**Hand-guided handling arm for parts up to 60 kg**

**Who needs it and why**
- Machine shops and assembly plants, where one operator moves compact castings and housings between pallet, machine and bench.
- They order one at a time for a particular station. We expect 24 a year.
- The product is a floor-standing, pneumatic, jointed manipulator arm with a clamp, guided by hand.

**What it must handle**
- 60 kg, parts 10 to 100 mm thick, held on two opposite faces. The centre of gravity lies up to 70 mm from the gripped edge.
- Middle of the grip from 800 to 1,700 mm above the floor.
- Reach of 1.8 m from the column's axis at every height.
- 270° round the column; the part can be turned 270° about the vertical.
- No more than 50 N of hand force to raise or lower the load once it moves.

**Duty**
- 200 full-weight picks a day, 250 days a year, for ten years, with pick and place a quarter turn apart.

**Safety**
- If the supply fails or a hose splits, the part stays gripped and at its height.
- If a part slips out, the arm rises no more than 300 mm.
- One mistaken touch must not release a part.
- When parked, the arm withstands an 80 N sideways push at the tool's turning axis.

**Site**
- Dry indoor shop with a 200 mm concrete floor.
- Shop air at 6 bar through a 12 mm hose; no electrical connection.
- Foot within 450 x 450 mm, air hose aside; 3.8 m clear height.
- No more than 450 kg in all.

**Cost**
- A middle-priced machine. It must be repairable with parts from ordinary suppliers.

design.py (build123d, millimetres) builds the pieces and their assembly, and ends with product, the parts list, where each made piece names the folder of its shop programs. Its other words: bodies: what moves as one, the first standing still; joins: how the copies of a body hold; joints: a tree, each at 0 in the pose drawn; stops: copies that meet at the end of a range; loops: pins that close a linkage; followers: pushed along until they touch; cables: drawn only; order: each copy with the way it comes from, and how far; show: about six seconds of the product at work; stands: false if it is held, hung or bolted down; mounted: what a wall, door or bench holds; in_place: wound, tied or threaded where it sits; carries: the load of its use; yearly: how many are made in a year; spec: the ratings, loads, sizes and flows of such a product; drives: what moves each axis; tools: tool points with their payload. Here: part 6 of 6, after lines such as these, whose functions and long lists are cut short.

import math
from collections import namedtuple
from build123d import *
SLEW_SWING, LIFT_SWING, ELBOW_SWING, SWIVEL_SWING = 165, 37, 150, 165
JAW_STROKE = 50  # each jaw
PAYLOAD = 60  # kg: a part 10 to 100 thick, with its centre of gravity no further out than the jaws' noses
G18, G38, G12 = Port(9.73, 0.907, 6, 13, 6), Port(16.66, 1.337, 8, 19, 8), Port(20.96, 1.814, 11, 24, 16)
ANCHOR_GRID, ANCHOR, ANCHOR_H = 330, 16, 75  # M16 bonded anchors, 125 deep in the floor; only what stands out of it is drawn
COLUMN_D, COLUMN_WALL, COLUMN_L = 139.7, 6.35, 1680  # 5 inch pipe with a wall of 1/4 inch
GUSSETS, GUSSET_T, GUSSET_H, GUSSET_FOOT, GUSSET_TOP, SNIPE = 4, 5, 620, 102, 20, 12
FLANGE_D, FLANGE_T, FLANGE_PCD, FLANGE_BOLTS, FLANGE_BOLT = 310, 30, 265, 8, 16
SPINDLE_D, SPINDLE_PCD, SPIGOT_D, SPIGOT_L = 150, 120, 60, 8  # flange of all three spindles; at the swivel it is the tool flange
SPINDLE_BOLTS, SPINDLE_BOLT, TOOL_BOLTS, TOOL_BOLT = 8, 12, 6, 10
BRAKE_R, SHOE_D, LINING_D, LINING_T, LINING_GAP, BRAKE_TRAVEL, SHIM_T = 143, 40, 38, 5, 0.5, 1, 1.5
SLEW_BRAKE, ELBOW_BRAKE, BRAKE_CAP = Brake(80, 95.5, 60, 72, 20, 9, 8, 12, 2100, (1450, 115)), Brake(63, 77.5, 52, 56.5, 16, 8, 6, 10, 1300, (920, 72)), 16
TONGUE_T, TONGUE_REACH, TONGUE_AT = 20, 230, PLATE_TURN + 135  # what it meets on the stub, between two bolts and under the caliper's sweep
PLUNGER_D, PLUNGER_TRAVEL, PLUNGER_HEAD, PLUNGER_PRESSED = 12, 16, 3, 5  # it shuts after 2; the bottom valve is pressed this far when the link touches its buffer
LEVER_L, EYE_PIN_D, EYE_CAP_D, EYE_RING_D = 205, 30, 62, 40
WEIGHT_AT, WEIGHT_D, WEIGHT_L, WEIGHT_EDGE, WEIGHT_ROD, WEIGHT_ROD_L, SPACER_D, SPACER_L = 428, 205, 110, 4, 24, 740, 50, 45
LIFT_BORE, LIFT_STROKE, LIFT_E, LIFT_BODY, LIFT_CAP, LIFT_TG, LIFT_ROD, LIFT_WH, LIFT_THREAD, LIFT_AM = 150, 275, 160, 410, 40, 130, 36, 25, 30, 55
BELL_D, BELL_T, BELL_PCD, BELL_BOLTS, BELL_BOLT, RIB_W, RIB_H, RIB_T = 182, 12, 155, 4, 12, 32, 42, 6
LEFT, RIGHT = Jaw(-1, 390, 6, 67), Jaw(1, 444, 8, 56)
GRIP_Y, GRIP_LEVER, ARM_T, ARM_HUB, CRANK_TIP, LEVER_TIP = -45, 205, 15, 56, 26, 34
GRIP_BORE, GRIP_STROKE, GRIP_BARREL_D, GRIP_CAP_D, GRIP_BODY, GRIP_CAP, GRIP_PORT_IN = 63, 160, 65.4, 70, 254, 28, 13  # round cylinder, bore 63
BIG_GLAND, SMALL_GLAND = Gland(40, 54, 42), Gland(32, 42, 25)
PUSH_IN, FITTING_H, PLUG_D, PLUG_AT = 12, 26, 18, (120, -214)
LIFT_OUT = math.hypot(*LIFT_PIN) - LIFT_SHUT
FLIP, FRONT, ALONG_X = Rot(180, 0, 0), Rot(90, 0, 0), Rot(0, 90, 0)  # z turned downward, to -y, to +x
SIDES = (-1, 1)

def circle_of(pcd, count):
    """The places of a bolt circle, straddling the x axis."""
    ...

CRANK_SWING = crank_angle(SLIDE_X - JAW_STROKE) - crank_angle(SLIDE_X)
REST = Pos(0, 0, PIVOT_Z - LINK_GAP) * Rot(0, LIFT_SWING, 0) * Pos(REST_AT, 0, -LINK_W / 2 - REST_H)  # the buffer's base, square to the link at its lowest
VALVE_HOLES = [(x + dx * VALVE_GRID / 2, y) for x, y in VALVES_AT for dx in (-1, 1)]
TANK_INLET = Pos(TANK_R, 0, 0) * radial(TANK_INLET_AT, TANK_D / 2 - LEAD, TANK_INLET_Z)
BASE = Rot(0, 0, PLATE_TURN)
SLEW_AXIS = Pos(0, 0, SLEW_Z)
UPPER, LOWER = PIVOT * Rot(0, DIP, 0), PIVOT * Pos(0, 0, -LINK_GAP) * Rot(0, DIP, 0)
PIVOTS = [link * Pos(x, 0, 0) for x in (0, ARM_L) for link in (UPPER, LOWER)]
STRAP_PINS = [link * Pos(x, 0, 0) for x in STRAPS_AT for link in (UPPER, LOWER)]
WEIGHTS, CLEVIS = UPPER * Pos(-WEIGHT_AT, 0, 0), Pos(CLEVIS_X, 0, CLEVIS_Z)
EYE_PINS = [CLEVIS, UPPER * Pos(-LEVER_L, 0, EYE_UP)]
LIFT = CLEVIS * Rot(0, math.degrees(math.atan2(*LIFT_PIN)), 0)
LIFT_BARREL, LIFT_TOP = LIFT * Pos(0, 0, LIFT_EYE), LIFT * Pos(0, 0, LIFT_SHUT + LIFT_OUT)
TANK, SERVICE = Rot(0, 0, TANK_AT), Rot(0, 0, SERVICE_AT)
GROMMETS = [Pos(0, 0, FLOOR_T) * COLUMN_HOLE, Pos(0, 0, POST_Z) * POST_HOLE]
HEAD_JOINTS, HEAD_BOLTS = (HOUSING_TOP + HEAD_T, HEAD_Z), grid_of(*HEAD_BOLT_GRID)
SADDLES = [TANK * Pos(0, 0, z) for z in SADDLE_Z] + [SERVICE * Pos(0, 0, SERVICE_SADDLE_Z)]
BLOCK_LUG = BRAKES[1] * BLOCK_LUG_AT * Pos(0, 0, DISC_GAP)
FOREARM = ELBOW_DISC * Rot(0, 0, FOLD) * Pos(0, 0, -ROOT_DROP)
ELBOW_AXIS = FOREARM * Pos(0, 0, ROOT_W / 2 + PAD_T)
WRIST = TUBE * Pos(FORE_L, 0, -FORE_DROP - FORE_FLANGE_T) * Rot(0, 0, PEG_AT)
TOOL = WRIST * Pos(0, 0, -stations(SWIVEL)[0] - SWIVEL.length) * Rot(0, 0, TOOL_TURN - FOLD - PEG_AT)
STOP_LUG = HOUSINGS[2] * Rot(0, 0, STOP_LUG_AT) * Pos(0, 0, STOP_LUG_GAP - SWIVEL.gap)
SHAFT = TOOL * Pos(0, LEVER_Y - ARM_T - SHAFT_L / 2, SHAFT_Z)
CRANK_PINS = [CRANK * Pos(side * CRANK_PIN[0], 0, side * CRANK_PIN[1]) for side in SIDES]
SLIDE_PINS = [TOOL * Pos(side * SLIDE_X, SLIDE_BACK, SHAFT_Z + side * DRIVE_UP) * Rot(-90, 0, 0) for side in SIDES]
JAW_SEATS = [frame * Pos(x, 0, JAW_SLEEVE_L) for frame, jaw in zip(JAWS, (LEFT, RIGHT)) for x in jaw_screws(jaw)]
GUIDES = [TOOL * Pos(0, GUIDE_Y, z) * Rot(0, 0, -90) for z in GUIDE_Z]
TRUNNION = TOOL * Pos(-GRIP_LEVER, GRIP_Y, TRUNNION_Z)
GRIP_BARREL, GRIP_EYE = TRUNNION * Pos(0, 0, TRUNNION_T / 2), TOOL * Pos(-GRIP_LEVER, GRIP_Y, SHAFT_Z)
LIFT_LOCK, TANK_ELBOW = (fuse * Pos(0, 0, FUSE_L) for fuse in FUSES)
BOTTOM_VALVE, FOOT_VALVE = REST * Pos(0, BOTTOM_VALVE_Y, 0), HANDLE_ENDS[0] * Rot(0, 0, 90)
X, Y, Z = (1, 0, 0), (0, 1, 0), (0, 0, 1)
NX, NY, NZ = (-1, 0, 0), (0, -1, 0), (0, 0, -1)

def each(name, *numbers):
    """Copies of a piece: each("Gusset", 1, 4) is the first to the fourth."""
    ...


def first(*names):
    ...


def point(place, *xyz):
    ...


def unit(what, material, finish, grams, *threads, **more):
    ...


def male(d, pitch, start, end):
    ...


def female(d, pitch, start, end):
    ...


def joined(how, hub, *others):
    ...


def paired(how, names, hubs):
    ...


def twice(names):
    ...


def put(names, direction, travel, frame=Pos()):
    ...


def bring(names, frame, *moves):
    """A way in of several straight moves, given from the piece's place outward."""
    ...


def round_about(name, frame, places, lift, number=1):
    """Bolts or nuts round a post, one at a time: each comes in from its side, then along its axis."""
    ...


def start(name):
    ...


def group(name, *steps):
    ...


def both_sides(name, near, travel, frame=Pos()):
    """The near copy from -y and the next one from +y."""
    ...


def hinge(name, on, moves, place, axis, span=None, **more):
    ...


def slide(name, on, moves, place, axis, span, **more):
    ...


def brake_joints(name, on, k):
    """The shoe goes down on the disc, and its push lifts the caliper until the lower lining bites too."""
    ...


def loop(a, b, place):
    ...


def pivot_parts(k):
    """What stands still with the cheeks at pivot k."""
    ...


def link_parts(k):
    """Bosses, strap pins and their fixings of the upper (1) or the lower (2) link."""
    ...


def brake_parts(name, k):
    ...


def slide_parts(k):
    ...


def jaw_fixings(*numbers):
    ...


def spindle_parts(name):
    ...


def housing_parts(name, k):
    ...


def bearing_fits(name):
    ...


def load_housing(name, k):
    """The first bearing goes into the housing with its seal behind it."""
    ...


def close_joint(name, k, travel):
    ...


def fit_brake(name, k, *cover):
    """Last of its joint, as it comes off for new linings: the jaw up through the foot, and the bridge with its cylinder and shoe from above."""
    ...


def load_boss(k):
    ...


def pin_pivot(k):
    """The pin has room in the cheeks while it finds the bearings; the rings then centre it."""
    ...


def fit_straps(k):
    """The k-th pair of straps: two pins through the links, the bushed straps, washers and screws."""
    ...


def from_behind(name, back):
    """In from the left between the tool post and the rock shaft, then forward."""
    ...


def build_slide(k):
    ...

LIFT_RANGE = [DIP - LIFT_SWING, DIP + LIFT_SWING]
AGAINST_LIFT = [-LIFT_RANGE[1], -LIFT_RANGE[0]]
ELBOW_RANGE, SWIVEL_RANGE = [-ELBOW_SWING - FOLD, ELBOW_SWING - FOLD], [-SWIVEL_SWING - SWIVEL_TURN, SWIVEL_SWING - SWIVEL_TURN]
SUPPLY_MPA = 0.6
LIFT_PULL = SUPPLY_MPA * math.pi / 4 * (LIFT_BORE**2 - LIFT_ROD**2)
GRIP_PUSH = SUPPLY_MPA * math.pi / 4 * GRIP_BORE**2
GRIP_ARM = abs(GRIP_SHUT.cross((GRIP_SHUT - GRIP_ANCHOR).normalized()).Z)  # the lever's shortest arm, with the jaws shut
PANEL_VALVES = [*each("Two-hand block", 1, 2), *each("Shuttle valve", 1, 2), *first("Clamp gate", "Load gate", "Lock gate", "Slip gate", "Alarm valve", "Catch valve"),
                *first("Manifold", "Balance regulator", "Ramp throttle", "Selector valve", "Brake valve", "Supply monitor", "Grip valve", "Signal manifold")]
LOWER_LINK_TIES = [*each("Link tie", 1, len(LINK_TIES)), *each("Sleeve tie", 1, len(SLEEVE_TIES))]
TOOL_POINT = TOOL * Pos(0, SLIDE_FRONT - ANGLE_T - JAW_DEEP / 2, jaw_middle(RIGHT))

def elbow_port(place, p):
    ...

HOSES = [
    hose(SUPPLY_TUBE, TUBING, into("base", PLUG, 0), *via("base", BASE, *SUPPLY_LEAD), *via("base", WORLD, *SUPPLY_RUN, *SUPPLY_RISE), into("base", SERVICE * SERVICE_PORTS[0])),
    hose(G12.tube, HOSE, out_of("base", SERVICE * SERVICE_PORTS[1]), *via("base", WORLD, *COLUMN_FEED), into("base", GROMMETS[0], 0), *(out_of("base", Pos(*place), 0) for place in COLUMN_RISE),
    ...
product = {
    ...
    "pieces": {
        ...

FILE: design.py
        "Small gland": unit("conduit fitting M32 x 1.5, for conduit 25", "PA6", "#b4b6ba plastic", 22, male(SMALL_GLAND.thread, 1.5, 0, -12)),
        "Large gland nut": unit("hex lock nut M40x1.5, 46 across flats, 5 high", "brass", "nickel", 22, female(BIG_GLAND.thread, 1.5, 0, 5)),
        "Small gland nut": unit("hex lock nut M32x1.5, 36 across flats, 4 high", "brass", "nickel", 11, female(SMALL_GLAND.thread, 1.5, 0, 4)),
        "Gauge": unit("panel pressure gauge 40, 0 to 10 bar, G1/8 back entry", "steel", "white plastic", 45, male(G18.d, G18.pitch, 0, -16)),
        "Gauge nut": unit("hex lock nut G1/8, 14 across flats, 3.5 high", "brass", "nickel", 3, female(G18.d, G18.pitch, 0, 3.5)),
        "Stop button": unit("latching mushroom stop valve 22 mm, 3/2, 10 bar", "PA6", "#c0281e plastic", 70, male(22, 1, 0, -34)),
        "Hand stop": unit("latching mushroom stop valve 3/2 in a box, 10 bar", "PA6", "#c0281e plastic", 140),
        "Stop button nut": unit("hex lock nut M22x1, 26 across flats, 2.5 high", "brass", "nickel", 4, female(22, 1, 0, 2.5)),
        "Link tie": unit("cable tie 9 x 500", "PA6", "white plastic", 6, flexible=True),
        "Doubler tie": unit("cable tie 9 x 610", "PA6", "white plastic", 9, flexible=True),
        "Root tie": unit("cable tie 9 x 610", "PA6", "white plastic", 9, flexible=True),
        "Tube tie": unit("cable tie 9 x 500", "PA6", "white plastic", 6, flexible=True),
        "Sleeve tie": unit("cable tie 9 x 500", "PA6", "white plastic", 6, flexible=True),
        "Barrel tie": unit("cable tie 9 x 300", "PA6", "#2f3f9a plastic", 4, flexible=True),
    },
    "bodies": {
        "base": first("Floor plate"),
        "head": [*housing_parts("Slew", 1), *pivot_parts(1), *pivot_parts(2), *each("Head bolt", 1, 8), *each("Head nut", 1, 8), *each("Cylinder lug", 1, 2), *each("Post plate", 1, 3),
                 *first("Head foot", "Stop pin", "Stop buffer", "Buffer washer", "Buffer screw", "Head post", "Rest plate", "Rest rib", "Rest buffer", "Bottom valve", "Head plate", "Near cheek", "Far cheek"),
                 *first("Reservoir", "Main elbow", "Drain cock", "Valve hood", "Relay valve", "Cylinder pin", "Eye sleeve"), "Lift fuse-2", "Hose grommet-2", "Large gland-2", "Large gland nut-2",
                 *each("Saddle", 1, 2), *each("Saddle bolt", 1, 4), *each("Hood screw", 1, 2), *each("Relay screw", 1, 2), *each("Cylinder cap", 1, 2), *each("Cap screw", 9, 10)],
        "upper link": [*link_parts(1), *first("Upper tube", "Buffer nut", "Lift buffer", "Weight rod", "Lift rod ball"), *each("Tail plate", 1, 2), "Tail spacer-1", *each("Weight spacer", 1, 2), *each("Counterweight", 1, 2),
                       *each("Weight washer", 1, 2), *each("Weight nut", 1, 2), *each("Weight locknut", 1, 2), *each("Eye ring", 1, 2), "Cylinder pin-2", *each("Cylinder cap", 3, 4), *each("Cap screw", 11, 12)],
        "lower link": [*link_parts(2), *first("Lower tube", "Striker"), *LOWER_LINK_TIES],
        "inner straps": [*each("Strap", 1, 2), *each("Strap bush", 1, 4)],
        "outer straps": [*each("Strap", 3, 4), *each("Strap bush", 5, 8)],
        "lift barrel": [*first("Lift cylinder", "Rear eye", "Lift fuse", "Lift lock", "Lowering valve", "Release lock", "Dump valve", "Vent lock", "Silencer"), *each("Rear eye screw", 1, 4)],
        "lift piston": first("Lift rod", "Rod buffer", "Rod washer", "Lift rod nut", "Lift rod end"),
        "elbow bracket": [*housing_parts("Elbow", 2), *pivot_parts(3), *pivot_parts(4), *each("Elbow cheek", 1, 2), *each("Elbow buffer", 1, 2), *each("Elbow buffer screw", 1, 2),
                          *first("Elbow foot", "Buffer lug", "End cap", "Valve lug", "Exhaust valve", "Sleeve clip", "Clip screw"), *each("Exhaust screw", 1, 2)],
        "slew caliper": brake_parts("Slew", 1),
        "elbow caliper": [*brake_parts("Elbow", 2), "Brake guard-1"],
        "slew pad": first("Slew brake rod", "Slew shoe", "Brake lining"),
        "elbow pad": [*first("Elbow brake rod", "Elbow shoe"), "Brake lining-2"],
        "bottom plunger": first("Bottom plunger"),
        "foot plunger": first("Foot plunger"),
        "forearm": [*spindle_parts("Elbow"), *spindle_parts("Swivel"), "Brake disc-2", "Stop dog-1", *each("Stop screw", 1, 2), *each("Elbow bolt", 1, SPINDLE_BOLTS), *each("Doubler", 1, 2), *each("Swivel bolt", 1, TOOL_BOLTS),
                    *first("Root tube", "Root pad", "Root end", "Root neck", "Bent tube", "Forearm flange", "Swivel stop screw"), *first("Doubler tie", "Root tie"), *each("Tube tie", 1, 5)],
        "tool": [*housing_parts("Swivel", 3), *each("Swivel rib", 1, 4), *each("Tool bolt", 1, 4), "Tube plug-1", *each("Beam plug", 1, 2), *each("Rail plug", 1, 2), *each("Rod support", 1, 2), *each("Fork plate", 1, 2),
                 *first("Stop lug", "Friction pad", "Friction spring", "Friction screw", "Friction nut", "Tool plate", "Tool post", "Upper spar", "Lower spar", "Beam", "Back plate", "Hoop", "Hoop rail",
                        "Shaft sleeve", "Handle plate", "Handle", "Handle plug", "Side handle", "Left hand valves", "Right hand valves", "Hand stop", "Control box", "Box door", "Valve panel",
                        "Handle grommet", "Foot valve", "Brake lever valve", "Load regulator", "Regulator nut",
                        "Large gland", "Large gland nut", "Gauge", "Gauge nut", "Stop button", "Stop button nut"),
                 *each("Rivet nut", 1, 6), *each("Left station screw", 1, 2), *each("Hand valve screw", 1, 2), *each("Hand stop screw", 1, 2), *each("Fork pad", 1, 2),
                 *each("Box rail", 1, 2), *each("Hand grip", 1, 2), *each("Shaft bush", 1, 2), *each("Guide rod", 1, 2), *each("End washer", 1, 4), *each("Guide bolt", 1, 4),
                 *each("Door nut", 1, 4), *each("Door screw", 1, 4), *each("Panel spacer", 1, 4), *each("Panel screw", 1, 4), *PANEL_VALVES,
                 *each("Conduit divider", 1, 2), *each("Divider screw", 1, 4), *each("Valve screw", 1, len(VALVE_HOLES)), *each("Small gland", 1, 2), *each("Small gland nut", 1, 2)],
        "rocker": [*first("Rock shaft", "Lever", "Crank", "Grip rod ball", "Eye washer", "Eye bolt"), *each("End washer", 5, 6), *each("Shaft bolt", 1, 2), *each("Crank pin", 1, 2)],
        "grip barrel": [*first("Trunnion", "Grip cylinder", "Nose nut", "Jaw sensor", "Sensor band", "Barrel tie", "Clamp sensor", "Stall sensor"), *each("Trunnion pin", 1, 2), *each("Grip fitting", 1, 2)],
        "grip piston": first("Grip rod", "Grip rod nut", "Grip rod end"),
        "left link": first("Jaw link", "Link bush", "Post bush"),
        "right link": ["Jaw link-2", "Link bush-2", "Post bush-2"],
        "left jaw": [*slide_parts(1), *first("Left carrier", "Left jaw"), *jaw_fixings(1, LEFT.screws)],
        "right jaw": [*slide_parts(2), *first("Right carrier", "Right jaw"), *jaw_fixings(LEFT.screws + 1, len(JAW_SEATS))],
    },
    "joins": [  # MAG: the column and the stub are bevelled and welded right through to their flanges, fillets elsewhere
        *joined("weld", "Floor plate-1", "Column-1", *each("Gusset", 1, GUSSETS)),
        *joined("weld", "Column-1", "Column flange-1", "Service saddle-1", *each("Gusset", 1, GUSSETS)),
        *joined("weld", "Stub tube-1", "Column flange-2", "Stub cap-1"),
        *joined("weld", "Stop tongue-1", "Column flange-2", "Stub tube-1", "Stub cap-1"),
        *joined("weld", "Slew housing-1", "Head foot-1", "Post plate-3", *each("Cylinder lug", 1, 2)),
        *joined("weld", "Head foot-1", "Stop pin-1", *each("Cylinder lug", 1, 2)),
        *joined("weld", "Head post-1", "Rest rib-1", *each("Post plate", 1, 2), *each("Saddle", 1, 2)),
        *joined("weld", "Rest rib-1", "Rest plate-1"),
        *paired("weld", each("Shoe guide", 1, 2), first("Slew bridge", "Elbow bridge")),
        *joined("weld", "Head plate-1", "Near cheek-1", "Far cheek-1"),
        *joined("weld", "Upper tube-1", "Pivot boss-1", "Pivot boss-3", *each("Tail plate", 1, 2)),
        *joined("weld", "Pivot boss-1", *each("Tail plate", 1, 2)),
        *joined("weld", "Lower tube-1", "Pivot boss-2", "Pivot boss-4", "Striker-1"),
        *joined("weld", "Elbow foot-1", "Elbow housing-1", "Valve lug-1", "Buffer lug-1", *each("Elbow cheek", 1, 2)),
        *joined("weld", "Elbow housing-1", *each("Elbow cheek", 1, 2)),
        *joined("weld", "Root tube-1", *first("Root pad", "Root end", "Root neck"), *each("Doubler", 1, 2)),
        *joined("weld", "Bent tube-1", "Root neck-1", "Forearm flange-1"),
        *joined("weld", "Swivel housing-1", "Stop lug-1", *each("Swivel rib", 1, 4)),
        *joined("weld", "Tool post-1", *first("Tool plate", "Upper spar", "Lower spar"), "Fork pad-2", *each("Box rail", 1, 2)),
        *joined("weld", "Upper spar-1", "Back plate-1", "Fork pad-1"),
        *paired("weld", each("Fork plate", 1, 2), each("Fork pad", 1, 2)),
        *joined("weld", "Beam-1", *first("Lower spar", "Back plate", "Side handle")),
        *joined("weld", "Back plate-1", "Shaft sleeve-1", *each("Rod support", 1, 2)),
        *joined("weld", "Hoop-1", "Hoop rail-1", *each("Rod support", 1, 2)),
        *joined("weld", "Handle plate-1", "Hoop rail-1", "Handle-1"),
        *bearing_fits("Slew"), *bearing_fits("Elbow"), *bearing_fits("Swivel"),
        ["End cap-1", "Elbow housing-1", "press"], ["Handle plug-1", "Side handle-1", "press"], ["Handle grommet-1", "Handle-1", "press"],
        *paired("press", first("Stop buffer", "Rod buffer") + each("Hose grommet", 1, 2), first("Stop pin", "Lift rod", "Column", "Head post")),
        *paired("crimp", ["Buffer nut-1", *each("Rivet nut", 1, 6)], first("Upper tube", *["Tool post"] * 2, *["Beam"] * 4)),
        *paired("press", each("Pivot outer ring", 1, 8), twice(each("Pivot boss", 1, 4))),
        *paired("press", each("Strap bush", 1, 8), each("Strap", 1, 2) * 2 + each("Strap", 3, 4) * 2),
        *paired("press", each("Link bush", 1, 2) + each("Post bush", 1, 2), each("Jaw link", 1, 2) * 2),
        *paired("press", each("Guide bush", 1, 8), twice(twice(each("Slide", 1, 2)))),
        *paired("press", each("Shoe bush", 1, 2), each("Shoe guide", 1, 2)),
        *joined("press", "Shaft sleeve-1", *each("Shaft bush", 1, 2)),
        *joined("crimp", "Control box-1", *each("Door nut", 1, 4)),
        *paired("press", each("Beam plug", 1, 2) + ["Tube plug-1"] + each("Rail plug", 1, 2) + each("Hand grip", 1, 2), first("Beam", "Beam", "Tool post", "Hoop rail", "Hoop rail", "Handle", "Side handle")),
        *paired("glue", each("Brake lining", 1, 4), first("Slew shoe", "Elbow shoe") + each("Caliper jaw", 1, 2)),
        *joined("tie", "Lower tube-1", *LOWER_LINK_TIES),
        *joined("tie", "Root tube-1", *first("Doubler tie", "Root tie")),
        *joined("tie", "Bent tube-1", *each("Tube tie", 1, 5)),
        *joined("tie", "Grip cylinder-1", "Sensor band-1", "Barrel tie-1"),
    ],

    "joints": [
        hinge("slew", "base", "head", SLEW_AXIS, Z, [-SLEW_SWING, SLEW_SWING], holds_by="hand"),  # with the lever at "park", its spring brake holds it with 240 N m
        hinge("lift", "head", "upper link", PIVOTS[0], NY, LIFT_RANGE),
        hinge("elbow pin", "upper link", "elbow bracket", PIVOTS[2], NY, AGAINST_LIFT),
        hinge("elbow", "elbow bracket", "forearm", ELBOW_AXIS, Z, ELBOW_RANGE, holds_by="hand"),  # with the lever at "park", its spring brake holds it with 150 N m
        hinge("swivel", "forearm", "tool", WRIST, Z, SWIVEL_RANGE, holds_by=["Friction pad-1", "Swivel spindle-1"]),
        hinge("grip", "tool", "rocker", SHAFT, NY, [0, round(CRANK_SWING, 1)]),
        hinge("lower pivot", "head", "lower link", PIVOTS[1], NY, LIFT_RANGE),
        hinge("inner strap pin", "upper link", "inner straps", STRAP_PINS[0], NY, AGAINST_LIFT),
        hinge("outer strap pin", "upper link", "outer straps", STRAP_PINS[2], NY, AGAINST_LIFT),
        hinge("lift clevis", "head", "lift barrel", CLEVIS, Y, [-2, 4]),
        slide("lift stroke", "lift barrel", "lift piston", LIFT_BARREL, Z, [-LIFT_OUT, LIFT_STROKE - LIFT_OUT]),
        hinge("trunnion", "tool", "grip barrel", TRUNNION, NY, [0, 17]),
        slide("grip stroke", "grip barrel", "grip piston", GRIP_BARREL, NZ, [0, GRIP_STROKE]),
        slide("left jaw", "tool", "left jaw", SLIDE_PINS[0] * FRONT, X, [0, JAW_STROKE]),
        slide("right jaw", "tool", "right jaw", SLIDE_PINS[1] * FRONT, NX, [0, JAW_STROKE]),
        hinge("left crank pin", "rocker", "left link", CRANK_PINS[0], NY, [-45, 5]),
        hinge("right crank pin", "rocker", "right link", CRANK_PINS[1], NY, [-45, 5]),
        *brake_joints("slew", "head", 1), *brake_joints("elbow", "elbow bracket", 2),
        slide("bottom valve", "head", "bottom plunger", BOTTOM_VALVE, NZ, [0, PLUNGER_TRAVEL]),
        slide("foot valve", "tool", "foot plunger", FOOT_VALVE, NZ, [0, PLUNGER_TRAVEL], holds_by="load"),
    ],
    "followers": [{"joint": "bottom valve", "between": first("Bottom plunger", "Striker"), "toward": -1}],
    "loops": [
        loop("lower link", "elbow bracket", PIVOTS[3]), loop("lower link", "inner straps", STRAP_PINS[1]), loop("lower link", "outer straps", STRAP_PINS[3]),
        loop("lift piston", "upper link", EYE_PINS[1]), loop("grip piston", "rocker", GRIP_EYE),
        loop("left link", "left jaw", SLIDE_PINS[0] * FRONT), loop("right link", "right jaw", SLIDE_PINS[1] * FRONT),
    ],
    "stops": [
        *({"joint": "slew", "at": side * SLEW_SWING, "between": first("Stop buffer", "Stop tongue")} for side in SIDES),
        {"joint": "lift", "at": LIFT_RANGE[0], "between": first("Rest buffer", "Lower tube")},
        {"joint": "lift", "at": LIFT_RANGE[1], "between": first("Rod buffer", "Lift cylinder")},
        *({"joint": "elbow", "at": end, "between": [f"Elbow buffer-{k}", "Stop dog-1"]} for end, k in zip(ELBOW_RANGE, (2, 1))),
        *({"joint": "swivel", "at": end, "between": first("Stop lug", "Swivel stop screw")} for end in SWIVEL_RANGE),
    ],
    "drives": [  # at the 6 bar supply, the lift with its arm level; slew, elbow and swivel are pushed by hand; the lift's and the grip's brakes are valves in the ports that shut the air in; springs drive the disc brakes
        {"joint": "lift", "by": first("Lift cylinder", "Lift rod"), "rated": round(LIFT_PULL * LEVER_L / 1000), "peak": round(LIFT_PULL * LEVER_L / 1000), "speed": 30, "brake": True},
        {"joint": "grip", "by": first("Grip cylinder", "Grip rod"), "rated": round(GRIP_PUSH * GRIP_ARM / 1000), "peak": round(GRIP_PUSH * GRIP_LEVER / 1000), "speed": 45, "brake": True},
        *({"joint": f"{name.lower()} brake", "by": first(f"{name} brake cylinder", f"{name} brake rod"), "rated": b.push, "peak": b.push, "speed": 20}
          for name, b in (("Slew", SLEW_BRAKE), ("Elbow", ELBOW_BRAKE))),
    ],
    "tools": [{"on": "Back plate-1", "at": point(TOOL_POINT), "payload_kg": PAYLOAD}],
    # There are no electrics. One supply: shop air, 6 bar, about 30 l a cycle, through the plug and the blue hose to the service unit, then up inside the column to the reservoir.
    # Signal air passes the supply monitor and both stop buttons. Without it (a stop, under 5.3 bar) the lift lock shuts both ways, the grip valve centres and the brakes go on.
    # Every signal that moves the jaws, lets air out of the lift or frees a brake is a pressure: a split signal tube can only withhold it.
    # Lift cylinder: reservoir, fuse, relay valve, 16 mm hose, lift lock, fuse. One fuse shuts when the loaded arm rises at 0.6 m/s, the other when it sinks so fast or a hose or pilot tube fails.
    # The relay's pilot comes through the ramp throttle from the selector valve, which passes the balance regulator (empty, 3.3 bar) or the load regulator.
    # The load regulator is set for the part in hand, at its knob and by the gauge: 0.29 bar over the empty balance for each 10 kg, 5.0 bar for 60.
    # Grip cylinder: grip valve, two 8 mm tubes, a piloted check valve in each port. The jaws close on a part or open only while both hands hold their buttons, and keep their force if a tube fails.
    # Both first buttons clamp. While the jaws are open or run, the rod's chamber has pressure and the stall sensor says "jaws free". When they have been stopped it feeds the clamp sensor instead.
    # "Clamped" therefore needs under 1 bar before the piston and over 5 bar behind it. With both hands, and unless the jaws have shut on nothing, it selects "loaded", which keeps the clamp fed.
    # If the part is lost, the piston jumps on: "jaws free" or "jaws empty" while loaded sets the catch valve. That shuts the lift lock and the vent lock, and dumps the lift to 3.4 bar.
    # "Jaws empty" also resets the selector. The set-down buttons clear the catch.
    # Both second buttons set down: the lock gate shuts the lift lock, and the release lock on the cylinder opens the lowering valve, so that a hanging load sinks at 50 mm/s with its pressure unchanged.
    # When the load is borne, that pressure falls; under 3.5 bar the release lock sends "load rests" back, which resets the selector and opens the jaws.
    # The set-down signal passes the foot valve and the bottom valve, so it is cut before the handle or the rest buffer can bear the load.
    # Brake cylinders: brake valve, one 6 mm tube each. Their springs hold both faces of each disc unless the brake lever is latched at "free"; both hands then stay on their grips.
    # The main conduit holds eight tubes, the grip's six and the hands' eight; tubes are drawn only where they leave a conduit
    "cables": HOSES,
    "stands": False,
    "mounted": ["Floor plate-1", *each("Anchor stud", 1, 4)],
    "order": [
        group("column", start("Floor plate-1"), put("Column-1", Z, 30), put(each("Gusset", 1, GUSSETS), Z, COLUMN_L), put("Column flange-1", Z, 30), put("Service saddle-1", X, 60, SERVICE)),
        start("@column"), put(each("Anchor stud", 1, 4), Z, 40), put(each("Anchor washer", 1, 4), Z, ANCHOR_H), put(each("Anchor nut", 1, 4), Z, ANCHOR_H), put("Hose grommet-1", Z, 15, GROMMETS[0]),
        group("stub", start("Column flange-2"), put("Stub tube-1", Z, 30), put("Stub cap-1", Z, 30), put("Stop tongue-1", X, 100, Rot(0, 0, TONGUE_AT))),
        put("@stub", Z, 30), put(each("Flange bolt", 1, FLANGE_BOLTS), Z, 100), *round_about("Flange nut", BASE, circle_of(FLANGE_PCD, FLANGE_BOLTS), -40),
        put("Slew spindle-1", Z, 30), put("Brake disc-1", Z, 280), put(each("Slew bolt", 1, SPINDLE_BOLTS), Z, 50),
        group("head", start("Slew housing-1"), put("Head foot-1", NZ, 30), put("Stop pin-1", NZ, 30), put(each("Cylinder lug", 1, 2), NX, 60), put("Post plate-3", Z, 30), *load_housing("Slew", 1)),
        put("@head", Z, 300), *close_joint("Slew", 1, 70), put("Stop buffer-1", NZ, 50), put("Buffer washer-1", NZ, 10), put("Buffer screw-1", NZ, 30),
        group("post", start("Head post-1"), put("Post plate-2", NZ, 30), put(each("Saddle", 1, 2), X, 60, TANK), put("Post plate-1", Z, 30),
              group("rest", start("Rest rib-1"), put("Rest plate-1", Z, 20, REST)), put("@rest", X, 60),
              put(first("Bottom valve", "Bottom plunger"), Z, 45, REST), put("Rest buffer-1", Z, 35, REST), put("Hose grommet-2", Z, 15, GROMMETS[1])),
        put("@post", Z, 30), *round_about("Head bolt", Pos(), HEAD_BOLTS, 45), *round_about("Head nut", Pos(), HEAD_BOLTS, -25), *fit_brake("Slew", 1),
        group("yoke", start("Head plate-1"), put(first("Near cheek", "Far cheek"), Z, 30)),
        put("@yoke", Z, 30), put(each("Head bolt", 5, 8), Z, 50), *round_about("Head nut", Pos(), HEAD_BOLTS, -25, number=5),
        group("reservoir", start("Reservoir-1"), put("Lift fuse-2", Z, 20), put("Main elbow-1", Z, 20), put("Drain cock-1", NZ, 20)),
        put("@reservoir", X, 100, TANK), put("Service unit-1", X, 100, SERVICE),
        *(bring(f"Saddle bolt-{2 * k + n + 1}", frame, (0, 0, 18), (0, side * 250, 0)) for k, frame in enumerate(SADDLES) for n, side in enumerate(SIDES)),
        group("lower link", start("Lower tube-1"), put("Pivot boss-2", NX, 60, LOWER), put("Pivot boss-4", X, 60, LOWER), put("Striker-1", Y, 20), *load_boss(2), *load_boss(4)),
        put("@lower link", X, 200), *pin_pivot(2),
        group("upper link", start("Upper tube-1"), put("Pivot boss-1", NX, 60, UPPER), put("Pivot boss-3", X, 60, UPPER), *both_sides("Tail plate", 1, 40), *load_boss(1), *load_boss(3),
              put("Buffer nut-1", NZ, 30, UPPER), put("Lift buffer-1", NZ, 35, UPPER)),
        put("@upper link", Z, 200), *pin_pivot(1),
        group("elbow bracket", start("Elbow housing-1"), put("Elbow foot-1", NZ, 30), put("Buffer lug-1", NZ, 30), *both_sides("Elbow cheek", 1, 12), put("Valve lug-1", Z, 200), *load_housing("Elbow", 2),
              *both_sides("Elbow buffer", 1, 20, BLOCK_LUG), *both_sides("Elbow buffer screw", 1, 40, BLOCK_LUG), put("Exhaust valve-1", Z, 80), put(each("Exhaust screw", 1, 2), NY, 20),
              put("Sleeve clip-1", NY, 20), put("Clip screw-1", NY, 20)),
        put("@elbow bracket", X, 200), *pin_pivot(4), *pin_pivot(3), *fit_straps(1), *fit_straps(2),
        group("lift cylinder", {"put": first("Lift cylinder", "Lift rod")}, put("Rear eye-1", NZ, 30, LIFT), put(each("Rear eye screw", 1, 4), NZ, 40, LIFT), put("Eye sleeve-1", NY, 70),
              put("Rod buffer-1", Z, 90, LIFT), put("Rod washer-1", Z, 60, LIFT), put("Lift rod nut-1", Z, 70, LIFT), put(first("Lift rod end", "Lift rod ball"), Z, 60, LIFT),
              put(first("Lift fuse", "Vent lock"), NY, 20), put(first("Lift lock", "Silencer"), NY, 20), put(first("Lowering valve", "Dump valve"), Y, 15), put("Release lock-1", Y, 15)),
        put("@lift cylinder", NX, 400), put(each("Eye ring", 1, 2), Z, 120), put(each("Cylinder pin", 1, 2), NY, 100),
        *(step for near in (1, 3) for step in (*both_sides("Cylinder cap", near, 20), *both_sides("Cap screw", near + 8, 40))),
        put("Tail spacer-1", Z, 100), put("Weight rod-1", NY, WEIGHT_ROD_L),
        *(step for name in ("Weight spacer", "Counterweight", "Weight washer", "Weight nut", "Weight locknut") for step in both_sides(name, 1, WEIGHT_ROD_L / 2)),
        group("hood", start("Valve hood-1"), put("Relay valve-1", Y, 100), put(each("Relay screw", 1, 2), NY, 20)),
        put("@hood", Y, 30), put(each("Hood screw", 1, 2), Y, 100), put("Large gland-2", NZ, 20), bring("Large gland nut-2", Pos(), (0, 0, 12), (0, 100, 0)),
        group("forearm", start("Root tube-1"), put("Root end-1", NX, 20, FOREARM), put("Root neck-1", X, 20, FOREARM), put("Root pad-1", Z, 20), *both_sides("Doubler", 1, 20, FOREARM),
              put("Bent tube-1", X, 20, FOREARM), put("Forearm flange-1", NZ, 20), put("Elbow spindle-1", Z, 30),
              group("disc", start("Brake disc-2"), put("Stop dog-1", Z, 20), put(each("Stop screw", 1, 2), NZ, 30)), put("@disc", Z, 180), put(each("Elbow bolt", 1, SPINDLE_BOLTS), Z, 75),
              put("Swivel spindle-1", NZ, 30), *round_about("Swivel bolt", WRIST, circle_of(SPINDLE_PCD, TOOL_BOLTS), 35), put("Swivel stop screw-1", NZ, 20)),
        put("@forearm", NZ, 160), *close_joint("Elbow", 2, 70), put("End cap-1", Z, 20), *fit_brake("Elbow", 2, put("Brake guard-1", Z, 70)),
        group("swivel", start("Swivel housing-1"), put(each("Swivel rib", 1, 4), Z, 100), put("Stop lug-1", X, 20, STOP_LUG), *load_housing("Swivel", 3)),
        put("@swivel", NZ, 110), *close_joint("Swivel", 3, 60), *(put(copy, Z, 25, STOP_LUG) for copy in first("Friction pad", "Friction spring", "Friction screw", "Friction nut")),
        group("tool", start("Tool post-1"), put("Tool plate-1", Z, 20), put(first("Upper spar", "Lower spar") + each("Box rail", 1, 2), NY, 20, TOOL),
              put(each("Fork pad", 1, 2), NX, 20, TOOL), put(each("Fork plate", 1, 2), NX, 20, TOOL),
              put("Beam-1", NY, 20, TOOL), put("Side handle-1", Y, 20, TOOL), put("Back plate-1", NY, 20, TOOL), put("Shaft sleeve-1", NY, 100, TOOL), put(each("Rod support", 1, 2), NY, 20, TOOL),
              put("Hoop-1", NY, 20, TOOL), put("Hoop rail-1", NZ, 20), put("Handle plate-1", NZ, 20), put("Handle-1", X, 20, TOOL),
              put(each("Rivet nut", 1, 2), NX, 20, TOOL), put(each("Rivet nut", 3, 4), NZ, 20), put(each("Rivet nut", 5, 6), NY, 20, TOOL),
              put(["Beam plug-1", "Rail plug-1"], NX, 20, TOOL), put(["Beam plug-2", "Rail plug-2"], X, 20, TOOL), put("Tube plug-1", NZ, 20),
              put("Right hand valves-1", NZ, 140), put("Hand valve screw-1", NY, 15, TOOL), put("Hand grip-1", NZ, 110), put(first("Foot valve", "Foot plunger"), NZ, 45), put("Handle grommet-1", Z, 15),
              put("Left hand valves-1", Y, 140, TOOL), put("Hand valve screw-2", NZ, 15), put("Hand grip-2", Y, 110, TOOL), put("Handle plug-1", Y, 15, TOOL),
              put("Shaft bush-1", NY, 30, TOOL), from_behind("Shaft bush-2", 30), put("Rock shaft-1", NY, 120, TOOL), put("Crank-1", NY, 20, TOOL), from_behind("Lever-1", 18),
              put("End washer-5", NY, 10, TOOL), put("Shaft bolt-1", NY, 25, TOOL), group("rear fixing", start("End washer-6"), put("Shaft bolt-2", Y, 25, TOOL)), from_behind("@rear fixing", 15),
              *build_slide(1), *build_slide(2), put(each("Guide rod", 1, 2), X, 320, TOOL),
              *(step for near in (1, 3) for step in (*both_sides("End washer", near, 10, GUIDES[0]), *both_sides("Guide bolt", near, 25, GUIDES[0]))),
              put(first("Left carrier", "Right carrier"), NY, 60, TOOL), put(each("Carrier screw", 1, 4), NY, 30, TOOL),
              put(first("Left jaw", "Right jaw"), NY, 80, TOOL), put(each("Jaw sleeve", 1, len(JAW_SEATS)), NY, 110, TOOL),
              put(each("Jaw washer", 1, len(JAW_SEATS)), NY, 20, TOOL), put(each("Jaw screw", 1, len(JAW_SEATS)), NY, 120, TOOL),
              put("Conduit divider-1", NX, 300, TOOL), put(each("Divider screw", 1, 2), NX, 300, TOOL), put("Conduit divider-2", NY, 40, TOOL), put(each("Divider screw", 3, 4), NY, 60, TOOL),
              group("grip cylinder", {"put": first("Grip cylinder", "Grip rod")}, {"put": first("Sensor band", "Barrel tie"), "in_place": "tied"}, put("Jaw sensor-1", Y, 20, TOOL),
                    put("Trunnion-1", NZ, 85), put("Nose nut-1", NZ, 65), put("Grip rod nut-1", NZ, 40),
                    put(first("Grip rod end", "Grip rod ball"), NZ, 35), put(first("Clamp sensor", "Stall sensor"), NX, 15, TOOL), put(each("Grip fitting", 1, 2), NX, 15, TOOL)),
              put("@grip cylinder", NX, 100, TOOL), *both_sides("Trunnion pin", 1, 30, TOOL), put("Eye washer-1", NZ, 40), put("Eye bolt-1", Y, 45, TOOL),
              put("Brake lever valve-1", NZ, 20), put(each("Left station screw", 1, 2), NZ, 60),
              put("Hand stop-1", Y, 20, TOOL), put(each("Hand stop screw", 1, 2), Y, 50, TOOL),
              group("box", start("Control box-1"), put(each("Door nut", 1, 2), NX, 15, TOOL), put(each("Door nut", 3, 4), X, 15, TOOL)),
              put("@box", X, 300, TOOL), put(each("Panel spacer", 1, 4), NY, 150, TOOL),
              group("panel", start("Valve panel-1"), put(PANEL_VALVES, NY, 20, TOOL), put(each("Valve screw", 1, len(VALVE_HOLES)), NY, 40, TOOL)),
              bring("@panel", TOOL, (0, -144, 0), (0, 0, 400)), put(each("Panel screw", 1, 4), NY, 30, TOOL),
              put(["Large gland-1", *each("Small gland", 1, 2)], NX, 15, TOOL), put(["Large gland nut-1", *each("Small gland nut", 1, 2)], X, 15, TOOL),
              put("Stop button-1", X, 40, TOOL), bring("Stop button nut-1", TOOL, (-34, 0, 0), (0, -150, 0)),
              bring("Load regulator-1", TOOL, (-50, 0, 0), (0, -150, 0)), put("Regulator nut-1", X, 40, TOOL),
              group("door", start("Box door-1"), put("Gauge-1", NY, 20, TOOL), put("Gauge nut-1", Y, 20, TOOL)),
              put("@door", NY, 35, TOOL), put(each("Door screw", 1, 2), NX, 20, TOOL), put(each("Door screw", 3, 4), X, 20, TOOL)),
        put("@tool", NZ, 30), *round_about("Tool bolt", TOOL, circle_of(BELL_PCD, BELL_BOLTS), 26),
        {"put": [*LOWER_LINK_TIES, *first("Doubler tie", "Root tie"), *each("Tube tie", 1, 5)], "in_place": "tied"}, put("Supply plug-1", Z, 30),
    ],
    "show": [
        {"move": {"elbow": 95, "swivel": -70}, "seconds": 1.4},
        {"move": {"lift": -15}, "seconds": 0.8},
        {"move": {"grip": round(CRANK_SWING, 1)}, "seconds": 0.7},
        {"move": {"lift": 45}, "seconds": 1.3},
        {"move": {"slew": -70, "elbow": 170, "swivel": -150}, "seconds": 1.6},
        {"move": {"lift": 5}, "seconds": 1},
        {"move": {"grip": 0}, "seconds": 0.6},
        {"move": {"slew caliper": LINING_GAP, "elbow caliper": LINING_GAP, "slew brake": BRAKE_TRAVEL + LINING_GAP, "elbow brake": BRAKE_TRAVEL + LINING_GAP}, "seconds": 0.2},
    ],
    "carries": [{"on": first("Left jaw", "Right jaw"), "newtons": round(9.81 * PAYLOAD)}],
    "spec": {
        "grams": 427000,
        "work": [{"drive": "grip", "by": "fluid", "out": "right jaw", "travel": JAW_STROKE, "newtons": 1800, "rated": round(GRIP_PUSH * GRIP_ARM)}],
        "flows": [{"of": "air", "bar": 10 * SUPPLY_MPA, "in": point(TANK * TANK_INLET, 0, 0, PUSH_IN / 2), "out": point(elbow_port(TANK_ELBOW, G12), 0, 0, PUSH_IN / 2), "bore": 10}],
        "loads": [{"in": "Reservoir-1", "bar": 10 * SUPPLY_MPA}],
    },
}
